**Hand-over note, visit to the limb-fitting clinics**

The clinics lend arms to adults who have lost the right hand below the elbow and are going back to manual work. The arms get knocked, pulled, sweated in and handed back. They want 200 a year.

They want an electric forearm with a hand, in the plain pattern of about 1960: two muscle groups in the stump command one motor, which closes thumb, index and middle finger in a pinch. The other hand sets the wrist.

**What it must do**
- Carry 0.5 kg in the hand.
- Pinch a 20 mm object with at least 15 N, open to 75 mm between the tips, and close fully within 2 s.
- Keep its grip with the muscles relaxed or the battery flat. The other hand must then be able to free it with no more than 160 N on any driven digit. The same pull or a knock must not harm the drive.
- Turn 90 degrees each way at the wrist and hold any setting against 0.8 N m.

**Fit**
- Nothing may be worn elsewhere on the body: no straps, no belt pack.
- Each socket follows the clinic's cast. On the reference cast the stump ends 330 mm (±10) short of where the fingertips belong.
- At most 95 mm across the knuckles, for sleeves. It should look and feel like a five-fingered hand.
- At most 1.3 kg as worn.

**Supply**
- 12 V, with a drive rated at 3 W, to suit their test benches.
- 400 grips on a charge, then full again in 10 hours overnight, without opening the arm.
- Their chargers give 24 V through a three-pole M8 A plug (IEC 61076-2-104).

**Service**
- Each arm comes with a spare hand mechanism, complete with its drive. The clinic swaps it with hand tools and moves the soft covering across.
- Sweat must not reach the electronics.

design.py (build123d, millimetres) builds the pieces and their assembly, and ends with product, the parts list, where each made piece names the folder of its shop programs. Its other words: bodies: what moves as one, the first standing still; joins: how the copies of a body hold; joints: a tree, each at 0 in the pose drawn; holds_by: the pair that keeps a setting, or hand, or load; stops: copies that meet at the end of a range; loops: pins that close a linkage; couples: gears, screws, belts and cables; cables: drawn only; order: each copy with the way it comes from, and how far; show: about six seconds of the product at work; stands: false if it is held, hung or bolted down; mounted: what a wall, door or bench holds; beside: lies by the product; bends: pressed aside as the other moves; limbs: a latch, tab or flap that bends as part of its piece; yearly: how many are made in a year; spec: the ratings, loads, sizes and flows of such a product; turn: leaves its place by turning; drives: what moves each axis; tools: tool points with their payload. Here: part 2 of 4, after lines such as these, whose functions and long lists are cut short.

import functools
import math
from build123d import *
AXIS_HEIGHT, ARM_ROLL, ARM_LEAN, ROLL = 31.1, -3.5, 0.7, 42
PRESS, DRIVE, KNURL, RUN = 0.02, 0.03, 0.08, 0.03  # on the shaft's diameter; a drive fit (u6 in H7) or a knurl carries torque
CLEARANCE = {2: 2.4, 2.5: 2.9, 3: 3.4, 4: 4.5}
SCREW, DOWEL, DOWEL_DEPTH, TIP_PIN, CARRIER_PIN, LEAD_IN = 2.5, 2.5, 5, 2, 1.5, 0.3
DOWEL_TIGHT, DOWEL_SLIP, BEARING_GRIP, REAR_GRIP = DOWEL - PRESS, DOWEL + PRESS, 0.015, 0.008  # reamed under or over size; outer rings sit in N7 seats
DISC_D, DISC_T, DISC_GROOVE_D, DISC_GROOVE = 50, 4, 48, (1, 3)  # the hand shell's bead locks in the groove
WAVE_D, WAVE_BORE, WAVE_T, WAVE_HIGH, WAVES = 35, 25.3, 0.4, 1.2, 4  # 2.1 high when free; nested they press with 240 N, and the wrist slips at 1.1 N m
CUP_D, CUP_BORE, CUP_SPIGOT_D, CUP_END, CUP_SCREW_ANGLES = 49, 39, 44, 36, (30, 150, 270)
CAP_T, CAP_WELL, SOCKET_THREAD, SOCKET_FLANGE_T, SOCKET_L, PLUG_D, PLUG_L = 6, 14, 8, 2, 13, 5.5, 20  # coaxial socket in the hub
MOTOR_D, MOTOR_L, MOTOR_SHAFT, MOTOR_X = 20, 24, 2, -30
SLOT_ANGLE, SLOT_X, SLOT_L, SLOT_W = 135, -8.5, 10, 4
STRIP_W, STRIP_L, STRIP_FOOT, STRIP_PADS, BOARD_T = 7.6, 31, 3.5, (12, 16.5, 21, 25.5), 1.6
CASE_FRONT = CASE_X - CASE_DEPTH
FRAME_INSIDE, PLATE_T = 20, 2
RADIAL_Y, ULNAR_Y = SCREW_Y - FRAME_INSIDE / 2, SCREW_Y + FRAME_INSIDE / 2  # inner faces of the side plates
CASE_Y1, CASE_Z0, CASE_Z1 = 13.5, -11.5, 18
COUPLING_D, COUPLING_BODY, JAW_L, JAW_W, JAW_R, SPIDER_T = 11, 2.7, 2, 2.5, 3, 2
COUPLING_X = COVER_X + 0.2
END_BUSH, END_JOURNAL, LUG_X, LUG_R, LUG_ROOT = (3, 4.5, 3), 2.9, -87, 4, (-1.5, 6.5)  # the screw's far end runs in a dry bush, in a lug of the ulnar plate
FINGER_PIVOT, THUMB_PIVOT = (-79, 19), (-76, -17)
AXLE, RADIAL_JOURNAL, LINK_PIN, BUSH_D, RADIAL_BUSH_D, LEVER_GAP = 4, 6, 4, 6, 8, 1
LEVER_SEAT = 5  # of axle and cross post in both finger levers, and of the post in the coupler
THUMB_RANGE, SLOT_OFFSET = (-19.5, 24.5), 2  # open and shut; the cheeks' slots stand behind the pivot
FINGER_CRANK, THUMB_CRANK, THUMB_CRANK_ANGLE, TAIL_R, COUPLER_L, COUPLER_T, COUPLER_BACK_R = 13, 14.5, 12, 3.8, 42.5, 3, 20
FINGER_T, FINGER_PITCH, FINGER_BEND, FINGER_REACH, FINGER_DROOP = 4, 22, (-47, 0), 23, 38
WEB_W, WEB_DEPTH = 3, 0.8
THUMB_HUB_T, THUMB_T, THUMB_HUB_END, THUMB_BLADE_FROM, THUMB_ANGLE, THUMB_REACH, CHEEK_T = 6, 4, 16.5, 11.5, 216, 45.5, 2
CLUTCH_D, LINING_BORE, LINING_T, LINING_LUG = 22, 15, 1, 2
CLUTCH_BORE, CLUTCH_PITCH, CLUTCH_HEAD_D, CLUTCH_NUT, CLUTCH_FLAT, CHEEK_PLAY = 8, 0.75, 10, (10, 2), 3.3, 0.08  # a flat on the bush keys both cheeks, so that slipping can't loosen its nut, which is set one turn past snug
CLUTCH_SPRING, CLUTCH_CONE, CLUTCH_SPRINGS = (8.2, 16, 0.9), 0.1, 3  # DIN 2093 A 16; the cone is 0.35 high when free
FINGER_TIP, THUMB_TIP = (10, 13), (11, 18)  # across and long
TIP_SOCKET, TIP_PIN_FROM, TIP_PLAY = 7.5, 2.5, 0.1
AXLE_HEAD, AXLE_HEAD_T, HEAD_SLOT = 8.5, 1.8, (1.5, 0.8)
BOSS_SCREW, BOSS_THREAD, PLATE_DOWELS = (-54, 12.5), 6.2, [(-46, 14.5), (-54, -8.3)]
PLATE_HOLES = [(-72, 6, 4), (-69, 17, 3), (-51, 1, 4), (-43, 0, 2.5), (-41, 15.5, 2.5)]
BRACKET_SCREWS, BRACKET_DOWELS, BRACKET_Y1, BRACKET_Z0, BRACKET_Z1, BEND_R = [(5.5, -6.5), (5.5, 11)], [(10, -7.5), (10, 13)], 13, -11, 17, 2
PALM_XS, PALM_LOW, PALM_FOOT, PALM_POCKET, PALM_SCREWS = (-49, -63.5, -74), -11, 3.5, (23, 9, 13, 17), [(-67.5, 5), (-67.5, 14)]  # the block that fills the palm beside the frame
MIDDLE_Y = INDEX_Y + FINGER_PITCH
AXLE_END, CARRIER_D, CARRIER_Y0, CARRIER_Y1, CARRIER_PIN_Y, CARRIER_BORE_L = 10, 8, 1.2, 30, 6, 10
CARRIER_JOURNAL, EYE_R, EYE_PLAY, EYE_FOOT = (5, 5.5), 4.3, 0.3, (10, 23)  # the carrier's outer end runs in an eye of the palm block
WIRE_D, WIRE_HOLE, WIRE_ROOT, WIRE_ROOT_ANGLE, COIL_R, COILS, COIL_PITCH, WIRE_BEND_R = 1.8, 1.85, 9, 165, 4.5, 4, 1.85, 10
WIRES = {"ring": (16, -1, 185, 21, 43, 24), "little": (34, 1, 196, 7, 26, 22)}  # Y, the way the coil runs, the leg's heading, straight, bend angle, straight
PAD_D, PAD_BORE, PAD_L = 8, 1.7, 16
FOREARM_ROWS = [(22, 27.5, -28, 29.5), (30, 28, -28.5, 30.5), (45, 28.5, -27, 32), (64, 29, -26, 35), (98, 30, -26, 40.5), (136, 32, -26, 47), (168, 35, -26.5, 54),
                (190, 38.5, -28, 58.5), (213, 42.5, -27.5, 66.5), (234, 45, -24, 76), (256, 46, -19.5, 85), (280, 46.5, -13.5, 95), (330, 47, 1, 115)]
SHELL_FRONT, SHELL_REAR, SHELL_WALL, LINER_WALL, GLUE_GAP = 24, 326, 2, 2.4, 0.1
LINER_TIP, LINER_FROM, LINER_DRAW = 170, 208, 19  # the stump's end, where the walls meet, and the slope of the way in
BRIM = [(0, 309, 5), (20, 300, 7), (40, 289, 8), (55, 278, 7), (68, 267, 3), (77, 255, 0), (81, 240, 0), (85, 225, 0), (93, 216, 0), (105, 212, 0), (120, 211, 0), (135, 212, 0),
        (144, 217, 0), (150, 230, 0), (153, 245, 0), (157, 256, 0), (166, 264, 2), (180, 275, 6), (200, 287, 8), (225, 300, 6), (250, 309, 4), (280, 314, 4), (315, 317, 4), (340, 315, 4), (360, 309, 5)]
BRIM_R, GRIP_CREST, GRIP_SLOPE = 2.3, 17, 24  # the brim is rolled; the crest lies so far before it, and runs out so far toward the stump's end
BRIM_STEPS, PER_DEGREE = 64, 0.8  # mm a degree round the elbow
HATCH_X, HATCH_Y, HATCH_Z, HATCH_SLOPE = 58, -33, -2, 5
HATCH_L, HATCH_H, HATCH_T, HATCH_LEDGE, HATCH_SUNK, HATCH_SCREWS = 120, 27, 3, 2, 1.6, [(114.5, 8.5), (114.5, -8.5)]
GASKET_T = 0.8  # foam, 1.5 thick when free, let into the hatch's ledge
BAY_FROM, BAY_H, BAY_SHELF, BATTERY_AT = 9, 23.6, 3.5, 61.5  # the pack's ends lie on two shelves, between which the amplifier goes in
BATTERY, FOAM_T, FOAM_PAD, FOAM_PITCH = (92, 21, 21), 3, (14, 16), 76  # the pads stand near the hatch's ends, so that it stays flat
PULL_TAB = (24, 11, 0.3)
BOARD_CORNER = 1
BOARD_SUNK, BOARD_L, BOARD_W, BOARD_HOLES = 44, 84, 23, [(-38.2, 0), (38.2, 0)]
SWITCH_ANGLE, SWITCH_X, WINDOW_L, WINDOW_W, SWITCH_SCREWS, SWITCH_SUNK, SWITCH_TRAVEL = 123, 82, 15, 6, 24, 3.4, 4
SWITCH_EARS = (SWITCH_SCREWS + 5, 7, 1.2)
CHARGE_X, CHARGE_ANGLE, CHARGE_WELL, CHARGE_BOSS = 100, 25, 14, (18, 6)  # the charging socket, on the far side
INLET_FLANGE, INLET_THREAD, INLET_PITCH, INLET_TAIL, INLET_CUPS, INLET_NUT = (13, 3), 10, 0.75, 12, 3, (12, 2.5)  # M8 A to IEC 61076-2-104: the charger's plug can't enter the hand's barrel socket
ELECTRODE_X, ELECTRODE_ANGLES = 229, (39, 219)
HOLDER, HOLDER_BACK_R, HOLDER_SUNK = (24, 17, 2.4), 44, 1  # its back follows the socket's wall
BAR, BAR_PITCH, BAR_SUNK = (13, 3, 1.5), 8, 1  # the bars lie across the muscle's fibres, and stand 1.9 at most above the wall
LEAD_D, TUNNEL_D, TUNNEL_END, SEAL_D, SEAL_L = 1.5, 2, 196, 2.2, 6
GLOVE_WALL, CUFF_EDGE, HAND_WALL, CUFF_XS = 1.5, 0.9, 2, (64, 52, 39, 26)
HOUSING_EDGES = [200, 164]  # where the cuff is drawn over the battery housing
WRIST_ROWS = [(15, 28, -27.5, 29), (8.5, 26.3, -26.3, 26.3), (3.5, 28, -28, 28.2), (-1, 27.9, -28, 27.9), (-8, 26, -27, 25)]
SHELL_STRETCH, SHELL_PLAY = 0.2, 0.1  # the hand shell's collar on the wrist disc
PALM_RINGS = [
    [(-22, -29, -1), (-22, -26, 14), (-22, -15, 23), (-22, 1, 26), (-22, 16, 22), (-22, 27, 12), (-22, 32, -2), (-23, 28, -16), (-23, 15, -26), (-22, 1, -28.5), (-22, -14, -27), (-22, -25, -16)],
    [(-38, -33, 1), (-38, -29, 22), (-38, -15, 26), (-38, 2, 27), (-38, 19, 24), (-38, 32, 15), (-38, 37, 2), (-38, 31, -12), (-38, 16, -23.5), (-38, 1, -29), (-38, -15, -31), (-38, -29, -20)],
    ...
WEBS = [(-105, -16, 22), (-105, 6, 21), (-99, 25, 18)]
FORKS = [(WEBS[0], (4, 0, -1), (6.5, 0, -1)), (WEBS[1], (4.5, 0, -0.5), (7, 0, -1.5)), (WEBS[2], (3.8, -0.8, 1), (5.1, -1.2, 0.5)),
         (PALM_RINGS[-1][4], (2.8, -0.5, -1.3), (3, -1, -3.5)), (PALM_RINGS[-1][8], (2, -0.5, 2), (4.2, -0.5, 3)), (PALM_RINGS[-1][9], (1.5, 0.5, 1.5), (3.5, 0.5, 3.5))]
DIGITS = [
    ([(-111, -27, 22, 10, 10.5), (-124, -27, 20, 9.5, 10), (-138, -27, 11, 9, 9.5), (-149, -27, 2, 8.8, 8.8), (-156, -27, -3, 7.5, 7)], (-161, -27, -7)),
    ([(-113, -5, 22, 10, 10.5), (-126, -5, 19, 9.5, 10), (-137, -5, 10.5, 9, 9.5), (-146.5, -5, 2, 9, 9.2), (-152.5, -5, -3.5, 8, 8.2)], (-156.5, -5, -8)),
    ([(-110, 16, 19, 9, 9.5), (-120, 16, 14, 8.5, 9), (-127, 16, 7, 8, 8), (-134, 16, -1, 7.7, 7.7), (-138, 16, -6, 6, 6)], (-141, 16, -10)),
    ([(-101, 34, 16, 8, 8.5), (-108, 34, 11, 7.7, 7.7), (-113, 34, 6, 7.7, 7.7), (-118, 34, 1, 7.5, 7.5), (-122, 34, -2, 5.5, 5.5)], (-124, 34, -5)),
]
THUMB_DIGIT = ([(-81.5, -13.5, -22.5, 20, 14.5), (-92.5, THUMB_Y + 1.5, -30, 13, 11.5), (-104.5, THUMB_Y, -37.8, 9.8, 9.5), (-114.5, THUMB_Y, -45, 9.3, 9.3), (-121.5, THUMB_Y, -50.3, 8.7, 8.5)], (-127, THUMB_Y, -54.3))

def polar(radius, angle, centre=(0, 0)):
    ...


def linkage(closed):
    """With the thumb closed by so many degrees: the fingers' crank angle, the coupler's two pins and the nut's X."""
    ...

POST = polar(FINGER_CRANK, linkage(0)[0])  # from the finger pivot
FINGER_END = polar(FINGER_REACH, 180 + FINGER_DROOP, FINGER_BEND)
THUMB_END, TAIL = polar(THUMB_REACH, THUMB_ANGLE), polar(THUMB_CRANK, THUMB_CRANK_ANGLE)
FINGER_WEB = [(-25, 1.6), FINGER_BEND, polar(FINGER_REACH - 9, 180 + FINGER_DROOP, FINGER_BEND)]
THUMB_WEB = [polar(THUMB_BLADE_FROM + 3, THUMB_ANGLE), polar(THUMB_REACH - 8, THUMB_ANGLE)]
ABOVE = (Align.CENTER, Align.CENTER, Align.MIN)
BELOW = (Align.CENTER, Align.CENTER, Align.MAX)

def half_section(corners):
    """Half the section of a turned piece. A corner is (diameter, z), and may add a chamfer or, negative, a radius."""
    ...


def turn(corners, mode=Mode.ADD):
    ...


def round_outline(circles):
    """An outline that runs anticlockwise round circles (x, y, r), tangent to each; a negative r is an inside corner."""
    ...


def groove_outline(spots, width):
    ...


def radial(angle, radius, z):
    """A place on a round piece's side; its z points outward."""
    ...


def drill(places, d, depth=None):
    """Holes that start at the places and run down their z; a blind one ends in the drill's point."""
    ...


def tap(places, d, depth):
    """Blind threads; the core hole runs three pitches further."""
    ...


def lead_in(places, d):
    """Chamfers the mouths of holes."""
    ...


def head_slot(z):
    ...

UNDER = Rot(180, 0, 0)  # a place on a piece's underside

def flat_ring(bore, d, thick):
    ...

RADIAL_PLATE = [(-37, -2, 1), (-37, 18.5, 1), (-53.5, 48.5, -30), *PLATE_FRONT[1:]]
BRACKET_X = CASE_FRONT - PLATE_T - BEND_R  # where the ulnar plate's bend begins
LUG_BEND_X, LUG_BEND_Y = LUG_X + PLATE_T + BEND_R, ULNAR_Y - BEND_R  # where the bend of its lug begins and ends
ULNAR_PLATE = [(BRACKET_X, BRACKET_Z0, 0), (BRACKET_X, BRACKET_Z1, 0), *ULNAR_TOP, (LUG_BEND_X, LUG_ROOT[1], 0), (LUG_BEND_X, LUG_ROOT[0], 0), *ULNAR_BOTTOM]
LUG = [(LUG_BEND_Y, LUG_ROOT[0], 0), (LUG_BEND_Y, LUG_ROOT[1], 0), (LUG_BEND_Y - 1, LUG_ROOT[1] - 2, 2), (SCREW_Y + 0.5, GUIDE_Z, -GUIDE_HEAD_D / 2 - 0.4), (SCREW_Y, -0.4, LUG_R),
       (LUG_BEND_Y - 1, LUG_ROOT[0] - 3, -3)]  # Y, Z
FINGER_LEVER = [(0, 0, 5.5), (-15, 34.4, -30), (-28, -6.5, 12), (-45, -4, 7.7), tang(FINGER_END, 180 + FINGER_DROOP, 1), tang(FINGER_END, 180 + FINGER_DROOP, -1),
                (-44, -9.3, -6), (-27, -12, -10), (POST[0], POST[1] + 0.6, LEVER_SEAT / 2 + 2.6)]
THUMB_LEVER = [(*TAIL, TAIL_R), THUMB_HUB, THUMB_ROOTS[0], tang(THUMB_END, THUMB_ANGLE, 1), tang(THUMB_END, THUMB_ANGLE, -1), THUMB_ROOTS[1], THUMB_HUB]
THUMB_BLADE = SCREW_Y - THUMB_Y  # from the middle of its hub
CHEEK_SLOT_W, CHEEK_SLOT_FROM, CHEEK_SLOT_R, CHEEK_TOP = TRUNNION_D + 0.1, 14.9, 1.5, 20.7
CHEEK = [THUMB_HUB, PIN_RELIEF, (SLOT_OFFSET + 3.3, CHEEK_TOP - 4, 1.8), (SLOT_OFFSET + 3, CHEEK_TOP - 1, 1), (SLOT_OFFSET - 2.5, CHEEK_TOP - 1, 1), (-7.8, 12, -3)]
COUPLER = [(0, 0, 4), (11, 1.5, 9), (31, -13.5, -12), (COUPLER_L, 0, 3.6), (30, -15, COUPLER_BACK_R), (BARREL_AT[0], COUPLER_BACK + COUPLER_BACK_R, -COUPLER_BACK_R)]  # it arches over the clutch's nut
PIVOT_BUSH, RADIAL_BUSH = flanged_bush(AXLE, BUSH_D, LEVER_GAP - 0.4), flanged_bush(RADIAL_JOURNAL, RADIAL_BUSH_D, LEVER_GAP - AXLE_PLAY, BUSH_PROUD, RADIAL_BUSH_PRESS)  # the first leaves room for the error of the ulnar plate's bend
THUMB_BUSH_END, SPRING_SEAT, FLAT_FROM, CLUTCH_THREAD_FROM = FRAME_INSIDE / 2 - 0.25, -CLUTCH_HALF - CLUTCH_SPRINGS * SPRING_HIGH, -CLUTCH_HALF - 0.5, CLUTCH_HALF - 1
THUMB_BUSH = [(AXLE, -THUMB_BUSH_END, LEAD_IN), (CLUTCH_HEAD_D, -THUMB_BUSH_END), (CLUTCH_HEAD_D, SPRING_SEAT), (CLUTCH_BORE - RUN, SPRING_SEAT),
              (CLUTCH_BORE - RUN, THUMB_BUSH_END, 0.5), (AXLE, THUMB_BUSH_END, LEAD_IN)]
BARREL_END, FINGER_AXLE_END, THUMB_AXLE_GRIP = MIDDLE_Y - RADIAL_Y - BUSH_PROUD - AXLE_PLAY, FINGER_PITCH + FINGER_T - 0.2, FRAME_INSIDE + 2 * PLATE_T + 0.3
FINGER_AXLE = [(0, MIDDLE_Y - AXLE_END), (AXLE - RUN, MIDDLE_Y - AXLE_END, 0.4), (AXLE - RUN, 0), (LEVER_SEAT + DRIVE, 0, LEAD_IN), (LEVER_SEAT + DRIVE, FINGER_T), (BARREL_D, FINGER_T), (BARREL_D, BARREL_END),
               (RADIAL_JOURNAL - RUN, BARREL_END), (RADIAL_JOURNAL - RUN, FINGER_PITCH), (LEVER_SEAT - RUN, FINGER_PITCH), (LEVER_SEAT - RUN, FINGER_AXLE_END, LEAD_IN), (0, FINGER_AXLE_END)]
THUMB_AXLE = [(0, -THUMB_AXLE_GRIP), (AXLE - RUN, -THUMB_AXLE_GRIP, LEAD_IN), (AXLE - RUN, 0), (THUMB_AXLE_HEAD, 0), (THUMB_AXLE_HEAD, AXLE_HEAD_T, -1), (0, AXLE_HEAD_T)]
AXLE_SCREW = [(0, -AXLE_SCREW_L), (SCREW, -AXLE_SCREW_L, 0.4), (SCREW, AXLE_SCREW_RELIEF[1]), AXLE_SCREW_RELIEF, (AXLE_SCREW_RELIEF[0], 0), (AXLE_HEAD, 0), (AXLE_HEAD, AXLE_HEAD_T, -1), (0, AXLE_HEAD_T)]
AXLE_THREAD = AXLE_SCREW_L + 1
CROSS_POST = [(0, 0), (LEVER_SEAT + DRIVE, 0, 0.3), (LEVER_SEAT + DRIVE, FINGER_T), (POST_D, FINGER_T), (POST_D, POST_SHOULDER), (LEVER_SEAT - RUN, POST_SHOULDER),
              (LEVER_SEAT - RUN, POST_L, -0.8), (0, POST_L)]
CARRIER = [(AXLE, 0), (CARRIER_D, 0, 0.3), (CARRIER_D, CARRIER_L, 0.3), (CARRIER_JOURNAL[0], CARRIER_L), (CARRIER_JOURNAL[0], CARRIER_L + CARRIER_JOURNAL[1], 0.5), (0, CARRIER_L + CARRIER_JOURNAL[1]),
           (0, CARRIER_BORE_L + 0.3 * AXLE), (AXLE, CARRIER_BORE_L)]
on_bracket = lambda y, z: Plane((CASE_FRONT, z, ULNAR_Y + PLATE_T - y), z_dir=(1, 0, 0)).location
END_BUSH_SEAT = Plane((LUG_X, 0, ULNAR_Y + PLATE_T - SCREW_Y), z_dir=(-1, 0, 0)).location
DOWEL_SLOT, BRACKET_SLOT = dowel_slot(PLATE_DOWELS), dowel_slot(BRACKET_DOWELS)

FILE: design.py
COUPLER_HOLES, THUMB_HOLES = [(0, LEVER_SEAT), (COUPLER_L, LINK_PIN + RUN)], [((0, 0), CLUTCH_BORE), (TAIL, LINK_PIN - PRESS)]


def make_radial_plate():
    with BuildPart() as plate:
        with BuildSketch():
            add(round_outline(RADIAL_PLATE))
            for x, z, d in PLATE_HOLES:
                with Locations((x, z)):
                    Circle(d / 2, mode=Mode.SUBTRACT)
            add(groove_outline(DOWEL_SLOT, DOWEL_SLIP), mode=Mode.SUBTRACT)
        extrude(amount=PLATE_T)
        for spots, d in (([BOSS_SCREW], CLEARANCE[4]), (PLATE_DOWELS[:1], DOWEL_SLIP), ([FINGER_PIVOT], RADIAL_BUSH_D), ([THUMB_PIVOT], AXLE)):
            drill([(*p, PLATE_T) for p in spots], d)
        lead_in([(*FINGER_PIVOT, PLATE_T)], RADIAL_BUSH_D)
    return plate.part


def make_ulnar_plate():  # all its holes are cut after bending, and measured from the flange
    foot = ULNAR_Y + PLATE_T - BRACKET_Y1
    with BuildPart() as plate:
        extrude(round_outline(ULNAR_PLATE), amount=PLATE_T, dir=(0, 0, 1))
        with BuildSketch(Plane.XZ.offset(-BRACKET_Z0)):  # the flange that lies on the gear housing
            with BuildLine():
                RadiusArc((BRACKET_X, PLATE_T), (CASE_FRONT, -BEND_R), BEND_R + PLATE_T)
                Polyline((CASE_FRONT, -BEND_R), (CASE_FRONT, foot), (CASE_FRONT - PLATE_T, foot), (CASE_FRONT - PLATE_T, -BEND_R))
                RadiusArc((CASE_FRONT - PLATE_T, -BEND_R), (BRACKET_X, 0), -BEND_R)
                Line((BRACKET_X, 0), (BRACKET_X, PLATE_T))
            make_face()
        extrude(amount=BRACKET_Z1 - BRACKET_Z0, dir=(0, 1, 0))
        with BuildSketch(Plane.XZ.offset(-LUG_ROOT[0])):  # the lug for the lead screw's end
            with Locations((LUG_BEND_X, PLATE_T + BEND_R)):
                Circle(BEND_R + PLATE_T)
                Circle(BEND_R, mode=Mode.SUBTRACT)
                Rectangle(10, 10, align=Align.MAX, mode=Mode.INTERSECT)
        extrude(amount=LUG_ROOT[1] - LUG_ROOT[0], dir=(0, 1, 0))
        with BuildSketch(Plane((LUG_X, 0, ULNAR_Y + PLATE_T), x_dir=(0, 0, -1), z_dir=(1, 0, 0))):
            add(round_outline(LUG))
        extrude(amount=PLATE_T)
        drill([END_BUSH_SEAT], END_BUSH[1])
        lead_in([END_BUSH_SEAT], END_BUSH[1])
        drill([on_bracket(*p) for p in BRACKET_SCREWS], CLEARANCE[SCREW])
        drill([on_bracket(*BRACKET_DOWELS[0])], DOWEL_SLIP)
        with BuildSketch(Plane.YZ.offset(CASE_FRONT)):
            add(groove_outline([(z, ULNAR_Y + PLATE_T - y) for y, z in BRACKET_SLOT], DOWEL_SLIP))
        extrude(amount=-PLATE_T, mode=Mode.SUBTRACT)
        drill([(*p, PLATE_T) for p in PALM_SCREWS], SCREW)
        drill([(*FINGER_PIVOT, PLATE_T)], BUSH_D)
        drill([(*THUMB_PIVOT, PLATE_T)], AXLE)
        lead_in([(*FINGER_PIVOT, PLATE_T)], BUSH_D)
    return plate.part


def make_finger_lever():
    with BuildPart() as lever:
        extrude(round_outline(FINGER_LEVER), amount=FINGER_T, dir=(0, 0, 1))
        extrude(Pos(0, 0, FINGER_T) * groove_outline(FINGER_WEB, WEB_W), amount=WEB_DEPTH, dir=(0, 0, -1), mode=Mode.SUBTRACT)
        drill([(0, 0, FINGER_T), (*POST, FINGER_T)], LEVER_SEAT)
        lead_in([(0, 0, FINGER_T), (*POST, FINGER_T)], LEVER_SEAT)
        drill([(*FINGER_END, FINGER_T)], TIP_PIN)
    return lever.part


def make_thumb_lever():
    top, bottom = THUMB_BLADE + THUMB_T / 2, -THUMB_HUB_T / 2
    with BuildPart() as lever:
        extrude(Pos(0, 0, bottom) * round_outline(THUMB_LEVER), amount=top - bottom, dir=(0, 0, 1))
        with Locations(Rot(0, 0, THUMB_ANGLE) * Pos(THUMB_BLADE_FROM, 0, THUMB_HUB_T / 2)):  # hub and tail lie between the cheeks
            Box(40, 40, THUMB_T, align=(Align.MAX, Align.CENTER, Align.MIN), mode=Mode.SUBTRACT)
        with Locations(Rot(0, 0, THUMB_ANGLE) * Pos(THUMB_HUB_END, 0, top - THUMB_T)):  # the blade lies between the fingers
            Box(40, 40, THUMB_HUB_T, align=(Align.MIN, Align.CENTER, Align.MAX), mode=Mode.SUBTRACT)
        extrude(Pos(0, 0, top) * groove_outline(THUMB_WEB, WEB_W), amount=WEB_DEPTH, dir=(0, 0, -1), mode=Mode.SUBTRACT)
        for spot, d in THUMB_HOLES:
            drill([(*spot, top)], d)
            lead_in([(*spot, THUMB_HUB_T / 2)], d)
        drill([(*THUMB_END, top)], TIP_PIN)
    return lever.part


def cheek_hole():
    with BuildSketch() as hole:
        Circle(CLUTCH_BORE / 2 + CHEEK_PLAY)
        with Locations((0, -CLUTCH_FLAT - CHEEK_PLAY)):
            Rectangle(CLUTCH_BORE, 2, align=(Align.CENTER, Align.MAX), mode=Mode.SUBTRACT)
    return hole.sketch


def make_thumb_cheek():
    with BuildPart() as cheek:
        with BuildSketch():
            add(round_outline(CHEEK))
            with Locations((SLOT_OFFSET, CHEEK_TOP)):
                RectangleRounded(CHEEK_SLOT_W, 2 * (CHEEK_TOP - CHEEK_SLOT_FROM), CHEEK_SLOT_R, mode=Mode.SUBTRACT)
            add(cheek_hole(), mode=Mode.SUBTRACT)
        extrude(amount=CHEEK_T)
    return cheek.part


def make_clutch_lining():
    with BuildPart() as lining:
        with BuildSketch():
            Circle(CLUTCH_D / 2)
            Circle(LINING_BORE / 2, mode=Mode.SUBTRACT)
            with PolarLocations(LINING_BORE / 3, 3):
                Rectangle(LINING_BORE / 2, LINING_LUG)  # three lugs centre it on the bush
            Circle(CLUTCH_BORE / 2 + 0.15, mode=Mode.SUBTRACT)
        extrude(amount=LINING_T)
    return lining.part


def make_coupler():
    with BuildPart() as link:
        extrude(round_outline(COUPLER), amount=COUPLER_T, dir=(0, 0, 1))
        for x, d in COUPLER_HOLES:
            drill([(x, 0, COUPLER_T)], d)
    return link.part


def tip_profile(d, length):
    """z is 0 at the cross pin."""
    mouth = TIP_PIN_FROM - TIP_SOCKET
    return [(0, mouth), (d, mouth, -1.5), (d, mouth + length, 1 - d / 2), (0, mouth + length)]


def thimble(size, slot):
    with BuildPart() as tip:
        turn(tip_profile(*size))
        with Locations((0, 0, TIP_PIN_FROM)):
            Box(slot + TIP_PLAY, 20, 20, align=BELOW, mode=Mode.SUBTRACT)
        drill([radial(0, size[0], 0)], TIP_PIN)
    return tip.part


def make_finger_tip():
    return thimble(FINGER_TIP, FINGER_T)


def make_thumb_tip():
    return thimble(THUMB_TIP, THUMB_T)


def make_pivot_bush():
    with BuildPart() as bush:
        turn(PIVOT_BUSH)
    return bush.part


def make_radial_bush():
    with BuildPart() as bush:
        turn(RADIAL_BUSH)
    return bush.part


def make_thumb_bush():
    with BuildPart() as bush:
        turn(THUMB_BUSH)
        with Locations((0, -CLUTCH_FLAT, FLAT_FROM)):
            Box(CLUTCH_BORE, 2, FRAME_INSIDE, align=(Align.CENTER, Align.MAX, Align.MIN), mode=Mode.SUBTRACT)
    return bush.part


def make_finger_axle():
    with BuildPart() as axle:
        turn(FINGER_AXLE)
        drill([radial(0, AXLE, MIDDLE_Y - CARRIER_PIN_Y)], CARRIER_PIN)  # along the fingers, where a load on the knuckles strains it least
        tap([(0, 0, FINGER_AXLE_END)], SCREW, AXLE_THREAD)
    return axle.part


def make_thumb_axle():
    with BuildPart() as axle:
        turn(THUMB_AXLE)
        tap([Pos(0, 0, -THUMB_AXLE_GRIP) * UNDER], SCREW, AXLE_THREAD)
        head_slot(AXLE_HEAD_T)
    return axle.part


def make_axle_screw():
    with BuildPart() as screw:
        turn(AXLE_SCREW)
        head_slot(AXLE_HEAD_T)
    return screw.part


def make_cross_post():
    with BuildPart() as post:
        turn(CROSS_POST)
    return post.part


def coil_turns(name):
    return COILS + (WIRES[name][2] - WIRE_ROOT_ANGLE) / 360


def coil_rise(name):
    """From a finger wire's root to its leg, toward the little finger."""
    return WIRES[name][1] * COIL_PITCH * coil_turns(name)


WIRE_HOLES = [radial(-WIRE_ROOT_ANGLE, CARRIER_D / 2, WIRES[name][0] - coil_rise(name) - CARRIER_Y0) for name in WIRES]
WIRE_START, COIL_START = polar(-CARRIER_D / 2, WIRE_ROOT_ANGLE), polar(WIRE_ROOT, WIRE_ROOT_ANGLE)
COIL_CENTRE = polar(COIL_R, WIRE_ROOT_ANGLE + 90, COIL_START)


def make_finger_carrier():
    with BuildPart() as carrier:
        turn(CARRIER)
        drill([radial(0, CARRIER_D, CARRIER_PIN_Y - CARRIER_Y0)], CARRIER_PIN)
        drill(WIRE_HOLES, WIRE_HOLE)
    return carrier.part


def wire_line(name):
    """The finger's leg, from the coil on."""
    *_, leg, first, angle, second = WIRES[name]
    with BuildLine() as line:
        root = PolarLine(polar(COIL_R, leg - 90, COIL_CENTRE), first, leg)
        knuckle = JernArc(root @ 1, root % 1, WIRE_BEND_R, angle)
        PolarLine(knuckle @ 1, second, leg + angle)
    return line.wire()


def finger_wire(name):
    rise = coil_rise(name)
    coil = Pos(*COIL_CENTRE, min(rise, 0)) * Rot(0, 0, (WIRES[name][2] if rise > 0 else WIRE_ROOT_ANGLE) - 90) * Helix(COIL_PITCH, abs(rise), COIL_R, lefthand=rise > 0)
    path = Wire([Line((*WIRE_START, rise), (*COIL_START, rise)).edge(), *coil.edges(), *wire_line(name).edges()])
    with BuildPart() as wire:
        with BuildSketch(Plane(path @ 0, z_dir=path % 0)):
            Circle(WIRE_D / 2)
        sweep(path=path)
    return wire.part


def make_ring_finger_wire():
    return finger_wire("ring")


def make_little_finger_wire():
    return finger_wire("little")


def make_finger_pad():
    return flat_ring(PAD_BORE, PAD_D, PAD_L)


def bare_board(length, width, holes, screw, centre=0):
    with BuildPart() as board:
        with BuildSketch():
            with Locations((centre, 0)):
                RectangleRounded(length, width, BOARD_CORNER)
        extrude(amount=BOARD_T)
        drill([(*p, BOARD_T) for p in holes], screw + 0.2)
    return board.part


def make_terminal_strip():
    return bare_board(STRIP_L, STRIP_W, [(0, 0)], 2, STRIP_L / 2 - STRIP_FOOT)


def make_amplifier_board():
    return bare_board(BOARD_L, BOARD_W, BOARD_HOLES, SCREW)


# ---- Forearm

def forearm_size(x):
    """Half width, lowest and highest z at x, on smooth curves through the rows."""
    rows = FOREARM_ROWS
    k = max(0, min(len(rows) - 2, sum(r[0] <= x for r in rows) - 1))
    a, b, c, d = rows[max(k - 1, 0)], rows[k], rows[k + 1], rows[min(k + 2, len(rows) - 1)]
    step = c[0] - b[0]
    t = (x - b[0]) / step
    return [q + t * t * (3 - 2 * t) * (r - q) + step * t * (1 - t) * ((1 - t) * (r - p) / (c[0] - a[0]) - t * (s - q) / (d[0] - b[0])) for p, q, r, s in zip(a, b, c, d)][1:]


def ease(t):
    t = min(max(t, 0), 1)
    return t * t * (3 - 2 * t)


def forearm_point(x, angle, wall=0):
    """A point of the forearm's skin, or so far under it; angle 0 is the far side, 90 the top. The skin swells to the flat of the battery housing."""
    wide, low, high = forearm_size(x)
    y, z = polar(wide - wall, angle)[0], (low + high) / 2 + polar((high - low) / 2 - wall, angle)[1]
    if y < 0 and wall <= SHELL_WALL:
        flat = HATCH_Y - (x - HATCH_X) * math.tan(math.radians(HATCH_SLOPE)) + (HATCH_T + HATCH_LEDGE) * bool(wall)
        beside = abs(z - HATCH_Z) - HATCH_H / 2 + wall
        share = ease(1 - beside / 11) * ease((x - HATCH_X + 28) / 24) * ease((HATCH_X + HATCH_L + 13 - x - 2 * wall) / 13)
        y += min(flat - y, 0) * share
    return Vector(x, y, z)


def closed_curve(spots):
    return Wire([Edge.make_spline(spots, periodic=True, parameters=list(range(len(spots) + 1)))])


def lofted(sections):
    return Solid.make_loft([closed_curve(s) for s in sections])


def forearm_body(front, rear, wall, stations, count):
    return lofted([[forearm_point(front + (rear - front) * i / stations, 360 * k / count, wall) for k in range(count)] for i in range(stations + 1)])


def drawn_in(x, angle):
    """How far the socket's inside stands in at a place."""
    (a, *first), (b, *last) = next(pair for pair in zip(BRIM, BRIM[1:]) if angle <= pair[1][0])
    brim, high = (p + (q - p) * (angle - a) / (b - a) for p, q in zip(first, last))
    return high * ease((brim - x) / GRIP_CREST) * ease((x - brim + GRIP_CREST + GRIP_SLOPE) / GRIP_SLOPE)


def brim_places(short=0):
    """x and angle at even steps along the brim, or along a line that stays so far short of it."""
    spots = [Vector(x, angle * PER_DEGREE) for angle, x, _ in BRIM]
    across = spots[1] - spots[0] + spots[-1] - spots[-2]
    line = Edge.make_spline(spots, tangents=[across, across])
    return [(p.X, p.Y / PER_DEGREE) for p in (line @ t + (line % t).rotate(Axis.Z, 90) * short for t in (k / BRIM_STEPS for k in range(BRIM_STEPS)))]


def brim_line(wall, short=0):
    return closed_curve([forearm_point(x, angle, wall) for x, angle in brim_places(short)])


def stump_lines(wall, short, inside):
    """A face of the inner socket, so far under the forearm's skin: a dome that runs out into the wall, and on to the brim."""
    depth, places = LINER_FROM - LINER_TIP + SHELL_WALL - wall, brim_places(short)
    dome = [LINER_FROM - depth * math.cos(math.radians(a)) for a in (8, 18, 30, 42, 54, 66, 78)]

    def spot(x, angle):
        middle, share = Vector(x, 0, sum(forearm_size(x)[1:]) / 2), math.sqrt(1 - (max(LINER_FROM - x, 0) / depth) ** 2)
        return middle + (forearm_point(x, angle, wall + inside * drawn_in(x, angle)) - middle) * share

    rings = [[spot(x, angle) for _, angle in places] for x in dome] + [[spot(dome[-1] + (x - dome[-1]) * i / 16, angle) for x, angle in places] for i in range(1, 16)]
    return [*map(closed_curve, rings), brim_line(wall, short)]


def rim_cut():
    """All that is trimmed off the shell, square to its wall: the notch for the elbow's crease, and what lies behind the two wings."""
    ring = lambda x, r: [Vector(x, *polar(r, 360 * k / BRIM_STEPS, (0, 35))) for k in range(BRIM_STEPS)]
    edge = lambda wall: [forearm_point(x, angle, wall) for x, angle in brim_places(BRIM_R + 0.3)]
    part = BRIM_STEPS // 4
    lines = [[Edge.make_spline((spots * 2)[k:k + part + 1], parameters=list(range(part + 1))) for k in range(part // 2, BRIM_STEPS, part)] for spots in (ring(250, 5), edge(16), edge(-6), ring(380, 130))]
    bands = [Face.make_surface_from_curves(*pair) for a, b in zip(lines, lines[1:]) for pair in zip(a, b)]
    return Solid(Shell([Face(Wire(lines[0])), *bands, Face(Wire(lines[-1]))]))


def on_forearm(x, angle, wall=0):
    """A place that lies on the skin, or so far under it: x along the arm, z outward."""
    along, round_it = forearm_point(x + 8, angle, wall) - forearm_point(x - 8, angle, wall), forearm_point(x, angle + 2, wall) - forearm_point(x, angle - 2, wall)
    return Plane(forearm_point(x, angle, wall), x_dir=along, z_dir=round_it.cross(along)).location


HATCH = Pos(HATCH_X, HATCH_Y, HATCH_Z) * Rot(0, 0, -HATCH_SLOPE) * Plane.XZ.location  # x along the hatch, z outward
SWITCH = on_forearm(SWITCH_X, SWITCH_ANGLE)
CHARGE = on_forearm(CHARGE_X, CHARGE_ANGLE) * Pos(0, 0, -INLET_FLANGE[1] - 0.8)  # the floor of its well
BOARD = HATCH * Pos(BATTERY_AT, 0, -BOARD_SUNK)
LINER_INSIDE = SHELL_WALL + GLUE_GAP + LINER_WALL
ELECTRODES = [on_forearm(ELECTRODE_X, a, LINER_INSIDE) * UNDER * Pos(0, 0, -HOLDER_SUNK) for a in ELECTRODE_ANGLES]  # z toward the stump
TUNNELS = [Plane(mouth, x_dir=Plane(place).y_dir.cross(way), z_dir=way).location for place, angle in zip(ELECTRODES, ELECTRODE_ANGLES)
           for mouth in [(place * Pos(-HOLDER[0] / 2, 0, LEAD_D / 2 + 0.1)).position] for way in [forearm_point(TUNNEL_END, angle, LINER_INSIDE) - mouth]]  # for the electrodes' leads
BATTERY_TOP = -HATCH_T - FOAM_T + 1  # the foam is squeezed by a third
BATTERY_FLOOR = BATTERY_TOP - BATTERY[2]
BAY_FRONT, BAY_REAR = BATTERY_AT - BATTERY[0] / 2 - FOAM_T + 0.8, BATTERY_AT + BATTERY[0] / 2  # a third pad holds the pack against the rear wall
FROM_LEFT = (Align.MIN, Align.CENTER, Align.MAX)


def make_forearm_shell():
    with BuildPart() as room:
        add(forearm_body(CUP_END, SHELL_REAR + 2, SHELL_WALL, 60, 60))
        for u in (BAY_FRONT - 2, BAY_REAR - BAY_SHELF - 2):  # the battery's two cradles
            with Locations(HATCH * Pos(u, 0, -1)):
                Box(BAY_SHELF + 4.5, BAY_H + 3, 1 - BATTERY_FLOOR, align=FROM_LEFT, mode=Mode.SUBTRACT)
        with Locations(*[HATCH * Pos(*p, -1) for p in HATCH_SCREWS]):
            Cylinder(3.7, HATCH_T + 5, align=BELOW, mode=Mode.SUBTRACT)
        with Locations(*[BOARD * Pos(*p) for p in BOARD_HOLES]):
            Cylinder(3.75, 40, align=BELOW, mode=Mode.SUBTRACT)  # posts for the amplifier
        with Locations(BOARD):
            Box(2, BOARD_W - 6, 40, align=BELOW, mode=Mode.SUBTRACT)  # a rib behind its middle
            with Locations(*[(side * (BOARD_L / 2 + 0.3), 0, BOARD_T + 1) for side in (-1, 1)]):
                Box(3, BOARD_W + 4, 40, align=BELOW, mode=Mode.SUBTRACT)  # and two whose notches locate its ends
        with BuildSketch(SWITCH * Pos(0, 0, -SWITCH_SUNK - SWITCH_EARS[2])):
            RectangleRounded(SWITCH_EARS[0] + 3.5, SWITCH_EARS[1] + 3.5, 3)
        extrude(amount=6, mode=Mode.SUBTRACT)
        with Locations(CHARGE * Pos(0, 0, INLET_FLANGE[1])):
            Cylinder(CHARGE_BOSS[0] / 2, CHARGE_BOSS[1], align=BELOW, mode=Mode.SUBTRACT)
    with BuildPart() as shell:
        add(forearm_body(SHELL_FRONT, SHELL_REAR, 0, 60, 60))
        add(room.part, mode=Mode.SUBTRACT)
        add(rim_cut(), mode=Mode.SUBTRACT)
        with Locations(Pos(SHELL_FRONT - 1, 0, 0) * Rot(0, 90, 0)):
            Cylinder(CUP_SPIGOT_D / 2 + GLUE_GAP, CUP_END - SHELL_FRONT + 3, align=ABOVE, mode=Mode.SUBTRACT)
        with BuildSketch(HATCH * Pos(HATCH_L / 2, 0, -HATCH_T - GASKET_T)):
            RectangleRounded(HATCH_L + 0.6, HATCH_H + 0.6, 3.3)  # rebate for the hatch and its gasket
        extrude(amount=HATCH_T + GASKET_T + 3, mode=Mode.SUBTRACT)
        with Locations(HATCH * Pos(BAY_FRONT, 0, 0)):
            Box(BAY_REAR - BAY_FRONT, BATTERY[1] + 0.8, -BATTERY_FLOOR, align=FROM_LEFT, mode=Mode.SUBTRACT)
        with Locations(HATCH * Pos(BATTERY_AT, 0, 0)):
            Box(BATTERY[0] - 2 * BAY_SHELF, BAY_H, 3 - BATTERY_FLOOR, align=BELOW, mode=Mode.SUBTRACT)
        with Locations(HATCH * Pos(BAY_FROM, 0, 0)):
            Box(BATTERY_AT, BATTERY[1] + 0.8, HATCH_T + 5, align=FROM_LEFT, mode=Mode.SUBTRACT)
            with Locations((-5, 0, -HATCH_T - HATCH_LEDGE)):
                Box(6, 14, 6, align=FROM_LEFT, mode=Mode.SUBTRACT)  # the hatch's tongue hooks in here
        with Locations(*[HATCH * Pos(*p, -HATCH_T) for p in HATCH_SCREWS]):
            Cylinder(1.5, 12, align=BELOW, mode=Mode.SUBTRACT)  # M2 inserts
        with Locations(BOARD):
            Box(BOARD_L + 0.5, BOARD_W + 0.5, BOARD_T + 2, align=ABOVE, mode=Mode.SUBTRACT)
            with Locations(*BOARD_HOLES):
                Cylinder(1.75, 7, align=BELOW, mode=Mode.SUBTRACT)  # M2.5 inserts
        with BuildSketch(SWITCH * Pos(0, 0, -SWITCH_SUNK)):
            RectangleRounded(SWITCH_EARS[0] + 0.4, SWITCH_EARS[1] + 0.4, 2)  # a pocket locates the switch
        extrude(amount=-2, mode=Mode.SUBTRACT)
        with Locations(SWITCH * Pos(0, 0, 2)):
            Box(WINDOW_L, WINDOW_W, 8, align=BELOW, mode=Mode.SUBTRACT)
            with GridLocations(SWITCH_SCREWS, 0, 2, 1):
                CounterBoreHole(CLEARANCE[2] / 2, 2.3, 3.4, 8)
        with Locations(CHARGE):
            Cylinder(CHARGE_WELL / 2, 5, align=ABOVE, mode=Mode.SUBTRACT)
            Cylinder(INLET_THREAD / 2 + 0.15, CHARGE_BOSS[1], align=BELOW, mode=Mode.SUBTRACT)
    return shell.part


def holder_blank(gap=0):
    """An electrode holder's outside, or its bed with a gap for sealant."""
    with BuildPart() as blank:
        with BuildSketch(Plane.XY.offset(-1)):
            RectangleRounded(HOLDER[0] + 2 * gap, HOLDER[1] + 2 * gap, 2 + gap)
        extrude(amount=HOLDER[2] + 1 + 4 * gap)
        with Locations(Pos(0, 0, HOLDER_BACK_R) * Rot(0, 90, 0)):
            Cylinder(HOLDER_BACK_R + gap / 2, 2 * HOLDER[0], rotation=(0, 0, 180), mode=Mode.INTERSECT)
    return blank.part


def make_inner_socket():
    start = math.degrees(math.acos(1 - LINER_WALL / BRIM_R))
    roll = [polar(BRIM_R, start + (360 - start) * k / 10, (LINER_INSIDE - BRIM_R, 0)) for k in range(11)]  # the brim rolls out over the shell's edge
    outside, inside = stump_lines(*roll[0], False), stump_lines(*roll[-1], True)
    with BuildPart() as socket:
        faces = [Shell.make_loft(lines).face() for lines in (outside, [brim_line(*p) for p in roll], inside)]
        add(Solid(Shell([Face(outside[0]), *faces, Face(inside[0])])))
        for tunnel in TUNNELS:
            with BuildSketch(tunnel * Pos(0.1, 0, -1)):
                Ellipse(1.8, 4.5)  # a low ridge over each lead
            extrude(amount=24)
        add([place * holder_blank(0.2) for place in ELECTRODES], mode=Mode.SUBTRACT)
        with Locations(*[tunnel * Pos(0, 0, -0.1) for tunnel in TUNNELS]):
            Cylinder(TUNNEL_D / 2, 30, align=ABOVE, mode=Mode.SUBTRACT)
    return socket.part


def make_battery_hatch():
    with BuildPart() as hatch:
        with BuildSketch():
            with Locations((HATCH_L / 2, 0)):
                RectangleRounded(HATCH_L, HATCH_H, 3)
        extrude(amount=-HATCH_T)
        fillet(hatch.edges().group_by(Axis.Z)[-1], 0.6)
        with BuildSketch(Plane.XZ):  # tongue
            with Locations((BAY_FROM, -HATCH_T)):
                Polygon((0.3, 0), (0.3, -HATCH_LEDGE - 0.3), (-2.5, -HATCH_LEDGE - 0.3), (-2.5, -HATCH_LEDGE - 1.8), (2.3, -HATCH_LEDGE - 1.8), (2.3, 0), align=None)
        extrude(amount=6, both=True)
        with Locations(*HATCH_SCREWS):
            CounterBoreHole(CLEARANCE[2] / 2, 2.2, HATCH_SUNK)
    return hatch.part


def make_hatch_gasket():
    with BuildPart() as gasket:
        with BuildSketch():
            with Locations((HATCH_L / 2, 0)):
                RectangleRounded(HATCH_L, HATCH_H, 3)
            with Locations(((BAY_FROM + BAY_REAR) / 2, 0)):
                Rectangle(BAY_REAR - BAY_FROM, BAY_H, mode=Mode.SUBTRACT)
        extrude(amount=GASKET_T)
        drill([(*p, GASKET_T) for p in HATCH_SCREWS], 2)
    return gasket.part


def make_battery_pad():
    with BuildPart() as pad:
        Box(*FOAM_PAD, FOAM_T, align=ABOVE)
    return pad.part


def make_electrode_holder():
    with BuildPart() as holder:
        add(holder_blank())
        fillet(holder.edges().group_by(Axis.Z)[-1], 0.8)
        with BuildSketch(Plane.XY.offset(HOLDER[2])):
            with GridLocations(BAR_PITCH, 0, 3, 1):
                SlotOverall(BAR[0] + 0.3, BAR[1] + 0.3, rotation=90)
        extrude(amount=-BAR_SUNK, mode=Mode.SUBTRACT)
        with Locations((-HOLDER[0] / 2, 0, LEAD_D + 0.1)):
            Box(HOLDER[0] / 2 + BAR_PITCH + 1, 3, 3, align=FROM_LEFT, mode=Mode.SUBTRACT)  # the lead's two cores and its screen are soldered to the bars and potted here
    return holder.part


def make_lead_seal():  # squeezed round an electrode's lead in its tunnel
    return flat_ring(LEAD_D, SEAL_D, SEAL_L)


def make_electrode_bar():
    with BuildPart() as bar:
        with BuildSketch():
            SlotOverall(*BAR[:2])
        extrude(amount=BAR[2])
    return bar.part

# ---- Glove and hand shell: one smooth skin over a cage of quads

def hand_cage(cuff):
    """The cage's points and quads; without the cuff it begins on the wrist disc."""
    points, quads = [], []

    def ring(spots):
        return [None if p is None else points.append(Vector(p)) or len(points) - 1 for p in spots]

    def band(a, b):
        quads.extend(q for q in zip(a, a[1:] + a[:1], b[1:] + b[:1], b) if None not in q)

    def digit(root, rows, tip):
        line = [sum((points[i] for i in root), Vector()) / len(root), *(Vector(r[:3]) for r in rows), Vector(tip)]
        turns = [360 * i / len(root) for i in range(len(root))]
        for k, (*_, wide, high) in enumerate(rows):
            up = Vector(0, 1, 0).cross(line[k + 2] - line[k]).normalized()
            band(root, root := ring([line[k + 1] - Vector(0, polar(wide, t)[0], 0) + up * polar(high, t)[1] for t in turns]))
        end, = ring([tip])
        quads.extend((end, root[i], root[i + 1], root[(i + 2) % len(root)]) for i in range(0, len(root), 2))

    def over_forearm(x, angle):
        spot = forearm_point(x, angle)
        return spot + Vector(0, spot.Y, spot.Z - sum(forearm_size(x)[1:]) / 2).normalized() * (0.1 + (CUFF_EDGE if x == CUFF_XS[0] else GLOVE_WALL))

    turns = [180 - ROLL - 30 * i for i in range(12)]
    sleeve = [[over_forearm(x, t) for t in turns[:-2] + HOUSING_EDGES] for x in CUFF_XS]
    wrist = [[Vector(x, polar(wide, t)[0], (low + high + polar(high - low, t)[1]) / 2) for t in turns] for x, wide, low, high in WRIST_ROWS]
    sections = [[p.rotate(Axis.X, ROLL) for p in s] for s in (sleeve + wrist if cuff else wrist[2:])]
    rings = [ring(s) for s in sections + PALM_RINGS]
    for a, b in zip(rings, rings[1:]):
        band(a, b)
    rear, middle, front, knuckles = rings[-4:]
    sides = [knuckles[0], *ring(WEBS), knuckles[6]]
    for k, finger in enumerate(DIGITS):
        digit([sides[k], knuckles[1 + k], knuckles[2 + k], sides[k + 1], knuckles[10 - k], knuckles[11 - k]], *finger)
    digit([middle[0], front[0], front[11], front[10], middle[10], rear[10], rear[11], rear[0]], *THUMB_DIGIT)
    return points, quads


def smooth_patches(spots, quads, passes):
    """The 4 x 4 poles of a patch on each quad. Each pass draws the surface nearer to the spots."""
    corners = [(q[i], q[(i + 1) % 4], q[(i + 2) % 4], q[(i + 3) % 4]) for q in quads for i in range(4)]
    edges = {c[:2] for c in corners}
    rim = {a: b for a, b in edges if (b, a) not in edges}
    meet = [4 if v in rim else sum(v in q for q in quads) for v in range(len(spots))]
    shares = [[] for _ in spots]  # what each point of the surface takes from the cage
    for v, after, across, before in (c for c in corners if c[0] not in rim):
        shares[v] += [(w, share / (meet[v] + 5) / meet[v]) for w, share in ((v, meet[v]), (after, 2), (before, 2), (across, 1))]
    for a, b in rim.items():
        shares[b] = [(a, 1 / 6), (b, 4 / 6), (rim[b], 1 / 6)]
    surface = lambda values: [sum(values[w] * share for w, share in row) for row in shares]
    cage = wanted = list(zip(*spots))
    for _ in range(passes):
        cage = [[c + w - s for c, w, s in zip(values, want, surface(values))] for values, want in zip(cage, wanted)]
    corner, cage = [Vector(p) for p in zip(*map(surface, cage))], [Vector(p) for p in zip(*cage)]
    inner = {(v, after): (cage[v] * meet[v] + (cage[after] + cage[before]) * 2 + cage[across]) / (meet[v] + 5) for v, after, across, before in corners}
    beside = {(v, before): inner[v, after] for v, after, _, before in corners}
    edge = lambda a, b: (inner[a, b] + beside[a, b]) / 2 if (a, b) in inner and (a, b) in beside else (cage[a] * 2 + cage[b]) / 3
    return [[[corner[a], edge(a, d), edge(d, a), corner[d]], [edge(a, b), inner[a, b], inner[d, a], edge(d, c)],
             [edge(b, a), inner[b, c], inner[c, d], edge(c, d)], [corner[b], edge(b, c), edge(c, b), corner[c]]] for a, b, c, d in quads]


@functools.cache
def hand_skin(depth, cuff):
    """The glove's outside, or the surface so far under it: its faces and its open edge."""
    spots, quads = hand_cage(True)
    poles = smooth_patches(spots, quads, 4)
    if depth:
        outward = [Vector() for _ in spots]
        forks = {spots.index(Vector(spot)): Vector(glove) + (Vector(shell) - Vector(glove)) * (depth - GLOVE_WALL) / HAND_WALL for spot, glove, shell in FORKS}
        for q, p in zip(quads, poles):
            for v, spot, a, b in zip(q, (p[0][0], p[3][0], p[3][3], p[0][3]), (p[1][0], p[3][1], p[2][3], p[0][2]), (p[0][1], p[2][0], p[3][2], p[1][3])):
                spots[v] = spot
                outward[v] += (a - spot).cross(b - spot).normalized()
        kept, quads = hand_cage(cuff)
        spots = [s + forks[k] if k in forks else s - n.normalized() * (depth if k >= 12 else CUFF_EDGE) for k, (s, n) in enumerate(zip(spots, outward))][-len(kept):]
        spots[:12] = [Vector(kept[0].X, s.Y, s.Z) for s in spots[:12]]
        poles = smooth_patches(spots, quads, 30)
    return [Face.make_bezier_surface(p) for p in poles], Wire([Edge.make_bezier(*(row[0] for row in p)) for p in poles[:12]])


def hand_form(depth, cuff):
    faces, rim = hand_skin(depth, cuff)
    return Solid(Shell([*faces, Face(rim)]))


def hand_layer(outside, inside, cuff):
    (outer, rim), (inner, mouth) = hand_skin(outside, cuff), hand_skin(inside, cuff)
    with BuildPart() as layer:
        add(Solid(Shell([*outer, *inner, Face(rim, [mouth])])), clean=False)
    return layer.part


GLOVE, HAND_SHELL = (0, GLOVE_WALL, True), (GLOVE_WALL + 0.05, GLOVE_WALL + HAND_WALL, False)


def make_glove():
    return hand_layer(*GLOVE)


def wrist_collar():
    """A ring that thickens the hand shell's mouth, and the wrist disc's seat in it, whose bead locks in the disc's groove."""
    seat, bead, (front, rear) = DISC_D - 2 * SHELL_STRETCH, DISC_GROOVE_D + 2 * SHELL_PLAY, (DISC_GROOVE[0] + SHELL_PLAY, DISC_GROOVE[1] - SHELL_PLAY)
    ring = [(0, -1.5), (DISC_D, -1.5), (DISC_D + 2, rear), (0, rear)]
    room = [(0, -2), (DISC_D - 4, -2), (DISC_D - 4, 0), (seat, 0), (seat, front), (bead, front), (bead, rear), (DISC_D + 1.2, rear), (DISC_D + 1.2, DISC_T), (0, DISC_T)]
    return [revolve(Plane.XY * Rot(0, 0, -90) * mirror(half_section(corners), Plane.YZ), Axis.X, mode=Mode.PRIVATE) for corners in (ring, room)]


def make_hand_shell():
    ring, seat = wrist_collar()
    with BuildPart() as shell:
        add(hand_layer(*HAND_SHELL), clean=False)
        add(ring, clean=False)
        add(seat, clean=False, mode=Mode.SUBTRACT)
    return shell.part


def make_palm_block():  # fills the hand shell beside the frame
    rear, step, front = PALM_XS
    foot = ULNAR_Y + PLATE_T
    with BuildPart() as block:
        with BuildSketch(Plane.XY.offset(PALM_LOW)):
            Polygon((front, foot), (step, foot), (step, CASE_Y1 + 0.5), (rear, CASE_Y1 + 0.5), (rear, 50), (front, 50), align=None)
        extrude(amount=50)
        add(hand_form(HAND_SHELL[1] + 0.2, False), clean=False, mode=Mode.INTERSECT)
        with Locations(Pos(FINGER_PIVOT[0] + 0.5, 0, FINGER_PIVOT[1]) * Rot(0, linkage(0)[0] - linkage(THUMB_RANGE[1])[0], 0)):
            Box(30, 120, 120, align=(Align.MAX, Align.CENTER, Align.CENTER), mode=Mode.SUBTRACT)  # the palm folds in here as the fingers close
        with BuildSketch(Plane.XZ.offset(-CARRIER_Y1 - CARRIER_JOURNAL[1])):  # the eye for the finger carrier
            add(round_outline([(*FINGER_PIVOT, EYE_R), *((front + 2, z, 0) for z in EYE_FOOT)]))
            with Locations(FINGER_PIVOT):
                Circle((CARRIER_JOURNAL[0] + EYE_PLAY) / 2, mode=Mode.SUBTRACT)
        extrude(amount=CARRIER_JOURNAL[1] - 2 * EYE_PLAY)
        with BuildSketch(Plane.YZ.offset(rear)):
            with Locations(PALM_POCKET[:2]):
                RectangleRounded(*PALM_POCKET[2:], 5)
        extrude(amount=step - rear, mode=Mode.SUBTRACT)
        with Locations(*[Plane((x, foot + PALM_FOOT, z), z_dir=(0, 1, 0)) for x, z in PALM_SCREWS]):
            Cylinder(2.6, 50, align=ABOVE, mode=Mode.SUBTRACT)
            Cylinder(CLEARANCE[SCREW] / 2, PALM_FOOT, align=BELOW, mode=Mode.SUBTRACT)
    return block.part


# ---- Bought parts

def bearing_ring(size, outer):
    bore, d, width = size
    race, shield = bore + 0.32 * (d - bore), d - 0.32 * (d - bore)
    with BuildPart() as ring:
        turn([(race + 0.1, 0.3), (shield, 0.3), (shield, 0), (d, 0), (d, width), (shield, width), (shield, width - 0.3), (race + 0.1, width - 0.3)] if outer else
             [(bore, 0), (race, 0), (race, width), (bore, width)])
    return ring.part


def thrust_washer(size, on_shaft):
    """A thrust ball bearing's housing washer, which stands on z = 0, or its shaft washer with the balls and their cage."""
    bore, d, high = size
    washer = 0.28 * high
    with BuildPart() as ring:
        turn([(bore + 0.6, washer), (d - 0.8, washer), (d - 0.8, high - washer), (d - 0.2, high - washer), (d - 0.2, high), (bore, high), (bore, high - washer), (bore + 0.6, high - washer)] if on_shaft else
             [(bore + 0.2, 0), (d, 0), (d, washer), (bore + 0.2, washer)])
    return ring.part


def make_clutch_spring():  # as it is squeezed
    bore, d, thick = CLUTCH_SPRING
    with BuildPart() as spring:
        turn([(bore, 0), (d, CLUTCH_CONE), (d, CLUTCH_CONE + thick), (bore, thick)])
    return spring.part


def thin_nut(d, flats, high):
    with BuildPart() as nut:
        with BuildSketch():
            RegularPolygon(flats / 2, 6, major_radius=False)
        extrude(amount=high)
        turn([(d, 0), (1.17 * flats, 0, high / 4), (1.17 * flats, high, high / 4), (d, high)], mode=Mode.INTERSECT)
    return nut.part


def cap_screw(d, length):  # ISO 4762
    with BuildPart() as screw:
        turn([(0, -length), (d, -length, 0.12 * d), (d, 0), (1.8 * d, 0), (1.8 * d, d, 0.1 * d), (0, d)])
        with BuildSketch(Plane.XY.offset(d)):
            RegularPolygon(0.4 * d, 6, major_radius=False)
        extrude(amount=-0.55 * d, mode=Mode.SUBTRACT)
    return screw.part


def pan_screw(d, length):  # ISO 7045
    high = {2: 1.6, 2.5: 2.1}[d]
    with BuildPart() as screw:
        turn([(0, -length), (d, -length, 0.12 * d), (d, 0), (2 * d, 0), (2 * d, high, -0.55 * high), (0, high)])
        with BuildSketch(Plane.XY.offset(high)):
            Rectangle(d, 0.22 * d)
            Rectangle(0.22 * d, d)
        extrude(amount=-0.6 * high, mode=Mode.SUBTRACT)
    return screw.part


def make_plate_screw():  # ISO 1207 M4 x 8
    with BuildPart() as screw:
        turn([(0, -8), (4, -8, 0.5), (4, 0), (7, 0), (7, 2.6, -0.4), (0, 2.6)])
        with Locations((0, 0, 2.6)):
            Box(8, 1.2, 1.1, align=BELOW, mode=Mode.SUBTRACT)
    return screw.part


def set_screw(d, length):  # ISO 4026
    with BuildPart() as screw:
        turn([(0, -length), (d, -length, 0.12 * d), (d, 0), (0, 0)])
        with BuildSketch():
            RegularPolygon(d / 4, 6, major_radius=False)
        extrude(amount=-0.39 * length, mode=Mode.SUBTRACT)
    return screw.part


def make_nut_lock_screw():  # M3 x 5; its brass tip, at z = 0, spares the hub's thread
    with BuildPart() as screw:
        turn([(0, 1.5), (1.4, 1.5), (1.4, 0.7), (3, 0.7, 0.3), (3, 5, 0.3), (0, 5)])
        with BuildSketch(Plane.XY.offset(5)):
            RegularPolygon(0.75, 6, major_radius=False)
        extrude(amount=-1.8, mode=Mode.SUBTRACT)
    return screw.part


def make_lock_screw_tip():
    with BuildPart() as tip:
        turn([(0, 0), (1.4, 0, 0.1), (1.4, 1.5), (0, 1.5)])
    return tip.part


def dowel(d, length):  # ISO 2338 or ISO 8734
    with BuildPart() as pin:
        turn([(0, 0), (d, 0, 0.1 * d), (d, length, 0.1 * d), (0, length)])
    return pin.part


def spring_pin(d, length):  # ISO 8752
    with BuildPart() as pin:
        Cylinder(d / 2, length, align=ABOVE)
        chamfer(pin.edges().filter_by(GeomType.CIRCLE), 0.225 * d, 0.1 * d)
        Hole(0.3 * d)
        Box(0.12 * d, d, length, align=(Align.CENTER, Align.MAX, Align.MIN), mode=Mode.SUBTRACT)
    return pin.part


def make_wave_spring():
    wave = (WAVE_HIGH - WAVE_T) / 2
    crest = lambda d: Edge.make_spline([(*polar(d / 2, a), wave + polar(wave, 3 * a)[0]) for a in range(0, 360, 10)], periodic=True)
    with BuildPart() as spring:
        extrude(Face.make_surface_from_curves(crest(WAVE_BORE), crest(WAVE_D)), amount=WAVE_T, dir=(0, 0, 1))
    return spring.part


MOTOR_TAGS = [polar(5, SLOT_ANGLE + a) for a in (-25, 25)]


def make_motor():  # its front face is at z = 0, the shaft points down
    with BuildPart() as can:
        turn([(MOTOR_SHAFT + RUN, -0.8), (6, -0.8), (6, 0), (MOTOR_D, 0, 0.4), (MOTOR_D, MOTOR_L, 0.3), (0, MOTOR_L), (0, MOTOR_L - 1), (MOTOR_SHAFT + RUN, MOTOR_L - 1),
              (MOTOR_SHAFT + RUN, MOTOR_L - 4), (14.4, MOTOR_L - 4), (14.4, 2), (MOTOR_SHAFT + RUN, 2)])
        with Locations(*[Pos(*p, MOTOR_L) * Rot(0, 0, SLOT_ANGLE) for p in MOTOR_TAGS]):
            Box(0.4, 1.6, 2, align=ABOVE)  # solder tags
    return can.part


def make_motor_rotor():
    end = COUPLING_X + COUPLING_BODY + SPIDER_T + 0.2 - MOTOR_X
    with BuildPart() as rotor:
        turn([(0, end), (MOTOR_SHAFT + RUN, end, 0.2), (MOTOR_SHAFT + RUN, end + COUPLING_BODY), (MOTOR_SHAFT, end + COUPLING_BODY), (MOTOR_SHAFT, 2.1),  # the shaft's end is knurled
              (14, 2.1), (14, MOTOR_L - 4.1), (MOTOR_SHAFT, MOTOR_L - 4.1), (MOTOR_SHAFT, MOTOR_L - 1.5), (0, MOTOR_L - 1.5)])
    return rotor.part


def make_wrist_socket():  # its flange stands on z = 0
    with BuildPart() as socket:
        turn([(0, -10), (6.5, -10), (6.5, -8), (SOCKET_THREAD, -8), (SOCKET_THREAD, 0), (10, 0), (10, SOCKET_FLANGE_T, 0.3), (PLUG_D, SOCKET_FLANGE_T, 0.3), (PLUG_D, -8), (2, -8), (2, 1, -0.9), (0, 1)])
        with Locations((0, 0, -10)), GridLocations(0, 4, 1, 2):
            Box(2, 0.4, SOCKET_L - 10, align=BELOW)  # solder tags
    return socket.part


INLET_CONTACTS = [polar(1.7, a) for a in (-60, 60, 180)]  # plus, minus, and one that is free


def make_charging_socket():  # its flange stands on z = 0
    (flange_d, face), floor = INLET_FLANGE, -4
    with BuildPart() as socket:
        turn([(0, -INLET_TAIL), (INLET_THREAD, -INLET_TAIL), (INLET_THREAD, 0), (flange_d, 0), (flange_d, face, 0.4), (8, face), (8, floor), (5.4, floor), (5.4, face - 0.5), (0, face - 0.5)])
        with Locations(*[(*p, floor) for p in INLET_CONTACTS]):
            Cylinder(0.5, face - floor, align=ABOVE, mode=Mode.SUBTRACT)
        with Locations(*[(*p, -INLET_TAIL) for p in INLET_CONTACTS]):
            Cylinder(0.7, INLET_CUPS, align=BELOW)  # solder cups
    return socket.part


def make_wrist_plug():
    with BuildPart() as plug:
        turn([(2.1, -9.5), (PLUG_D, -9.5, 0.3), (PLUG_D, 0), (9, 0, 0.5), (9, 13), (4, PLUG_L), (0, PLUG_L), (0, 0), (2.1, 0)])
    return plug.part


def make_battery():
    with BuildPart() as pack:
        Box(*BATTERY, align=ABOVE)
        fillet(pack.edges().filter_by(Axis.X), 5)
        with BuildSketch(Plane.XZ):  # a tab of its sleeve to pull it out by
            with Locations((0, BATTERY[2])):
                Polygon((0, 0), (2, 0), (3, 0.8), (PULL_TAB[0], 0.8), (PULL_TAB[0], 0.8 + PULL_TAB[2]), (1.5, 0.8 + PULL_TAB[2]), align=None)
        extrude(amount=PULL_TAB[1] / 2, both=True)
    return pack.part


def make_main_switch():  # its face is at z = 0
    with BuildPart() as switch:
        with BuildSketch():
            RectangleRounded(*SWITCH_EARS[:2], 2)
        extrude(amount=-SWITCH_EARS[2])
        Box(WINDOW_L + 1, 7, 7, align=BELOW)
        Box(4.2 + SWITCH_TRAVEL, 4.1, 2, align=BELOW, mode=Mode.SUBTRACT)
        with GridLocations(SWITCH_SCREWS, 0, 2, 1):
            Hole(1)
        with Locations((0, 0, -7)), GridLocations(4.7, 0, 3, 1):
            Box(0.5, 2, 3, align=BELOW)  # solder tags
    return switch.part


def make_switch_slider():
    with BuildPart() as slider:
        with Locations((SWITCH_TRAVEL / 2 + 0.1, 0, -1.95)):
            Box(4, 4, SWITCH_SUNK + 1.9, align=ABOVE)
    return slider.part


def make_insert(d):  # brass, heat-set
    with BuildPart() as insert:
        Cylinder(d / 2 + 0.5, 4, align=BELOW)
        Hole(d / 2)
    return insert.part
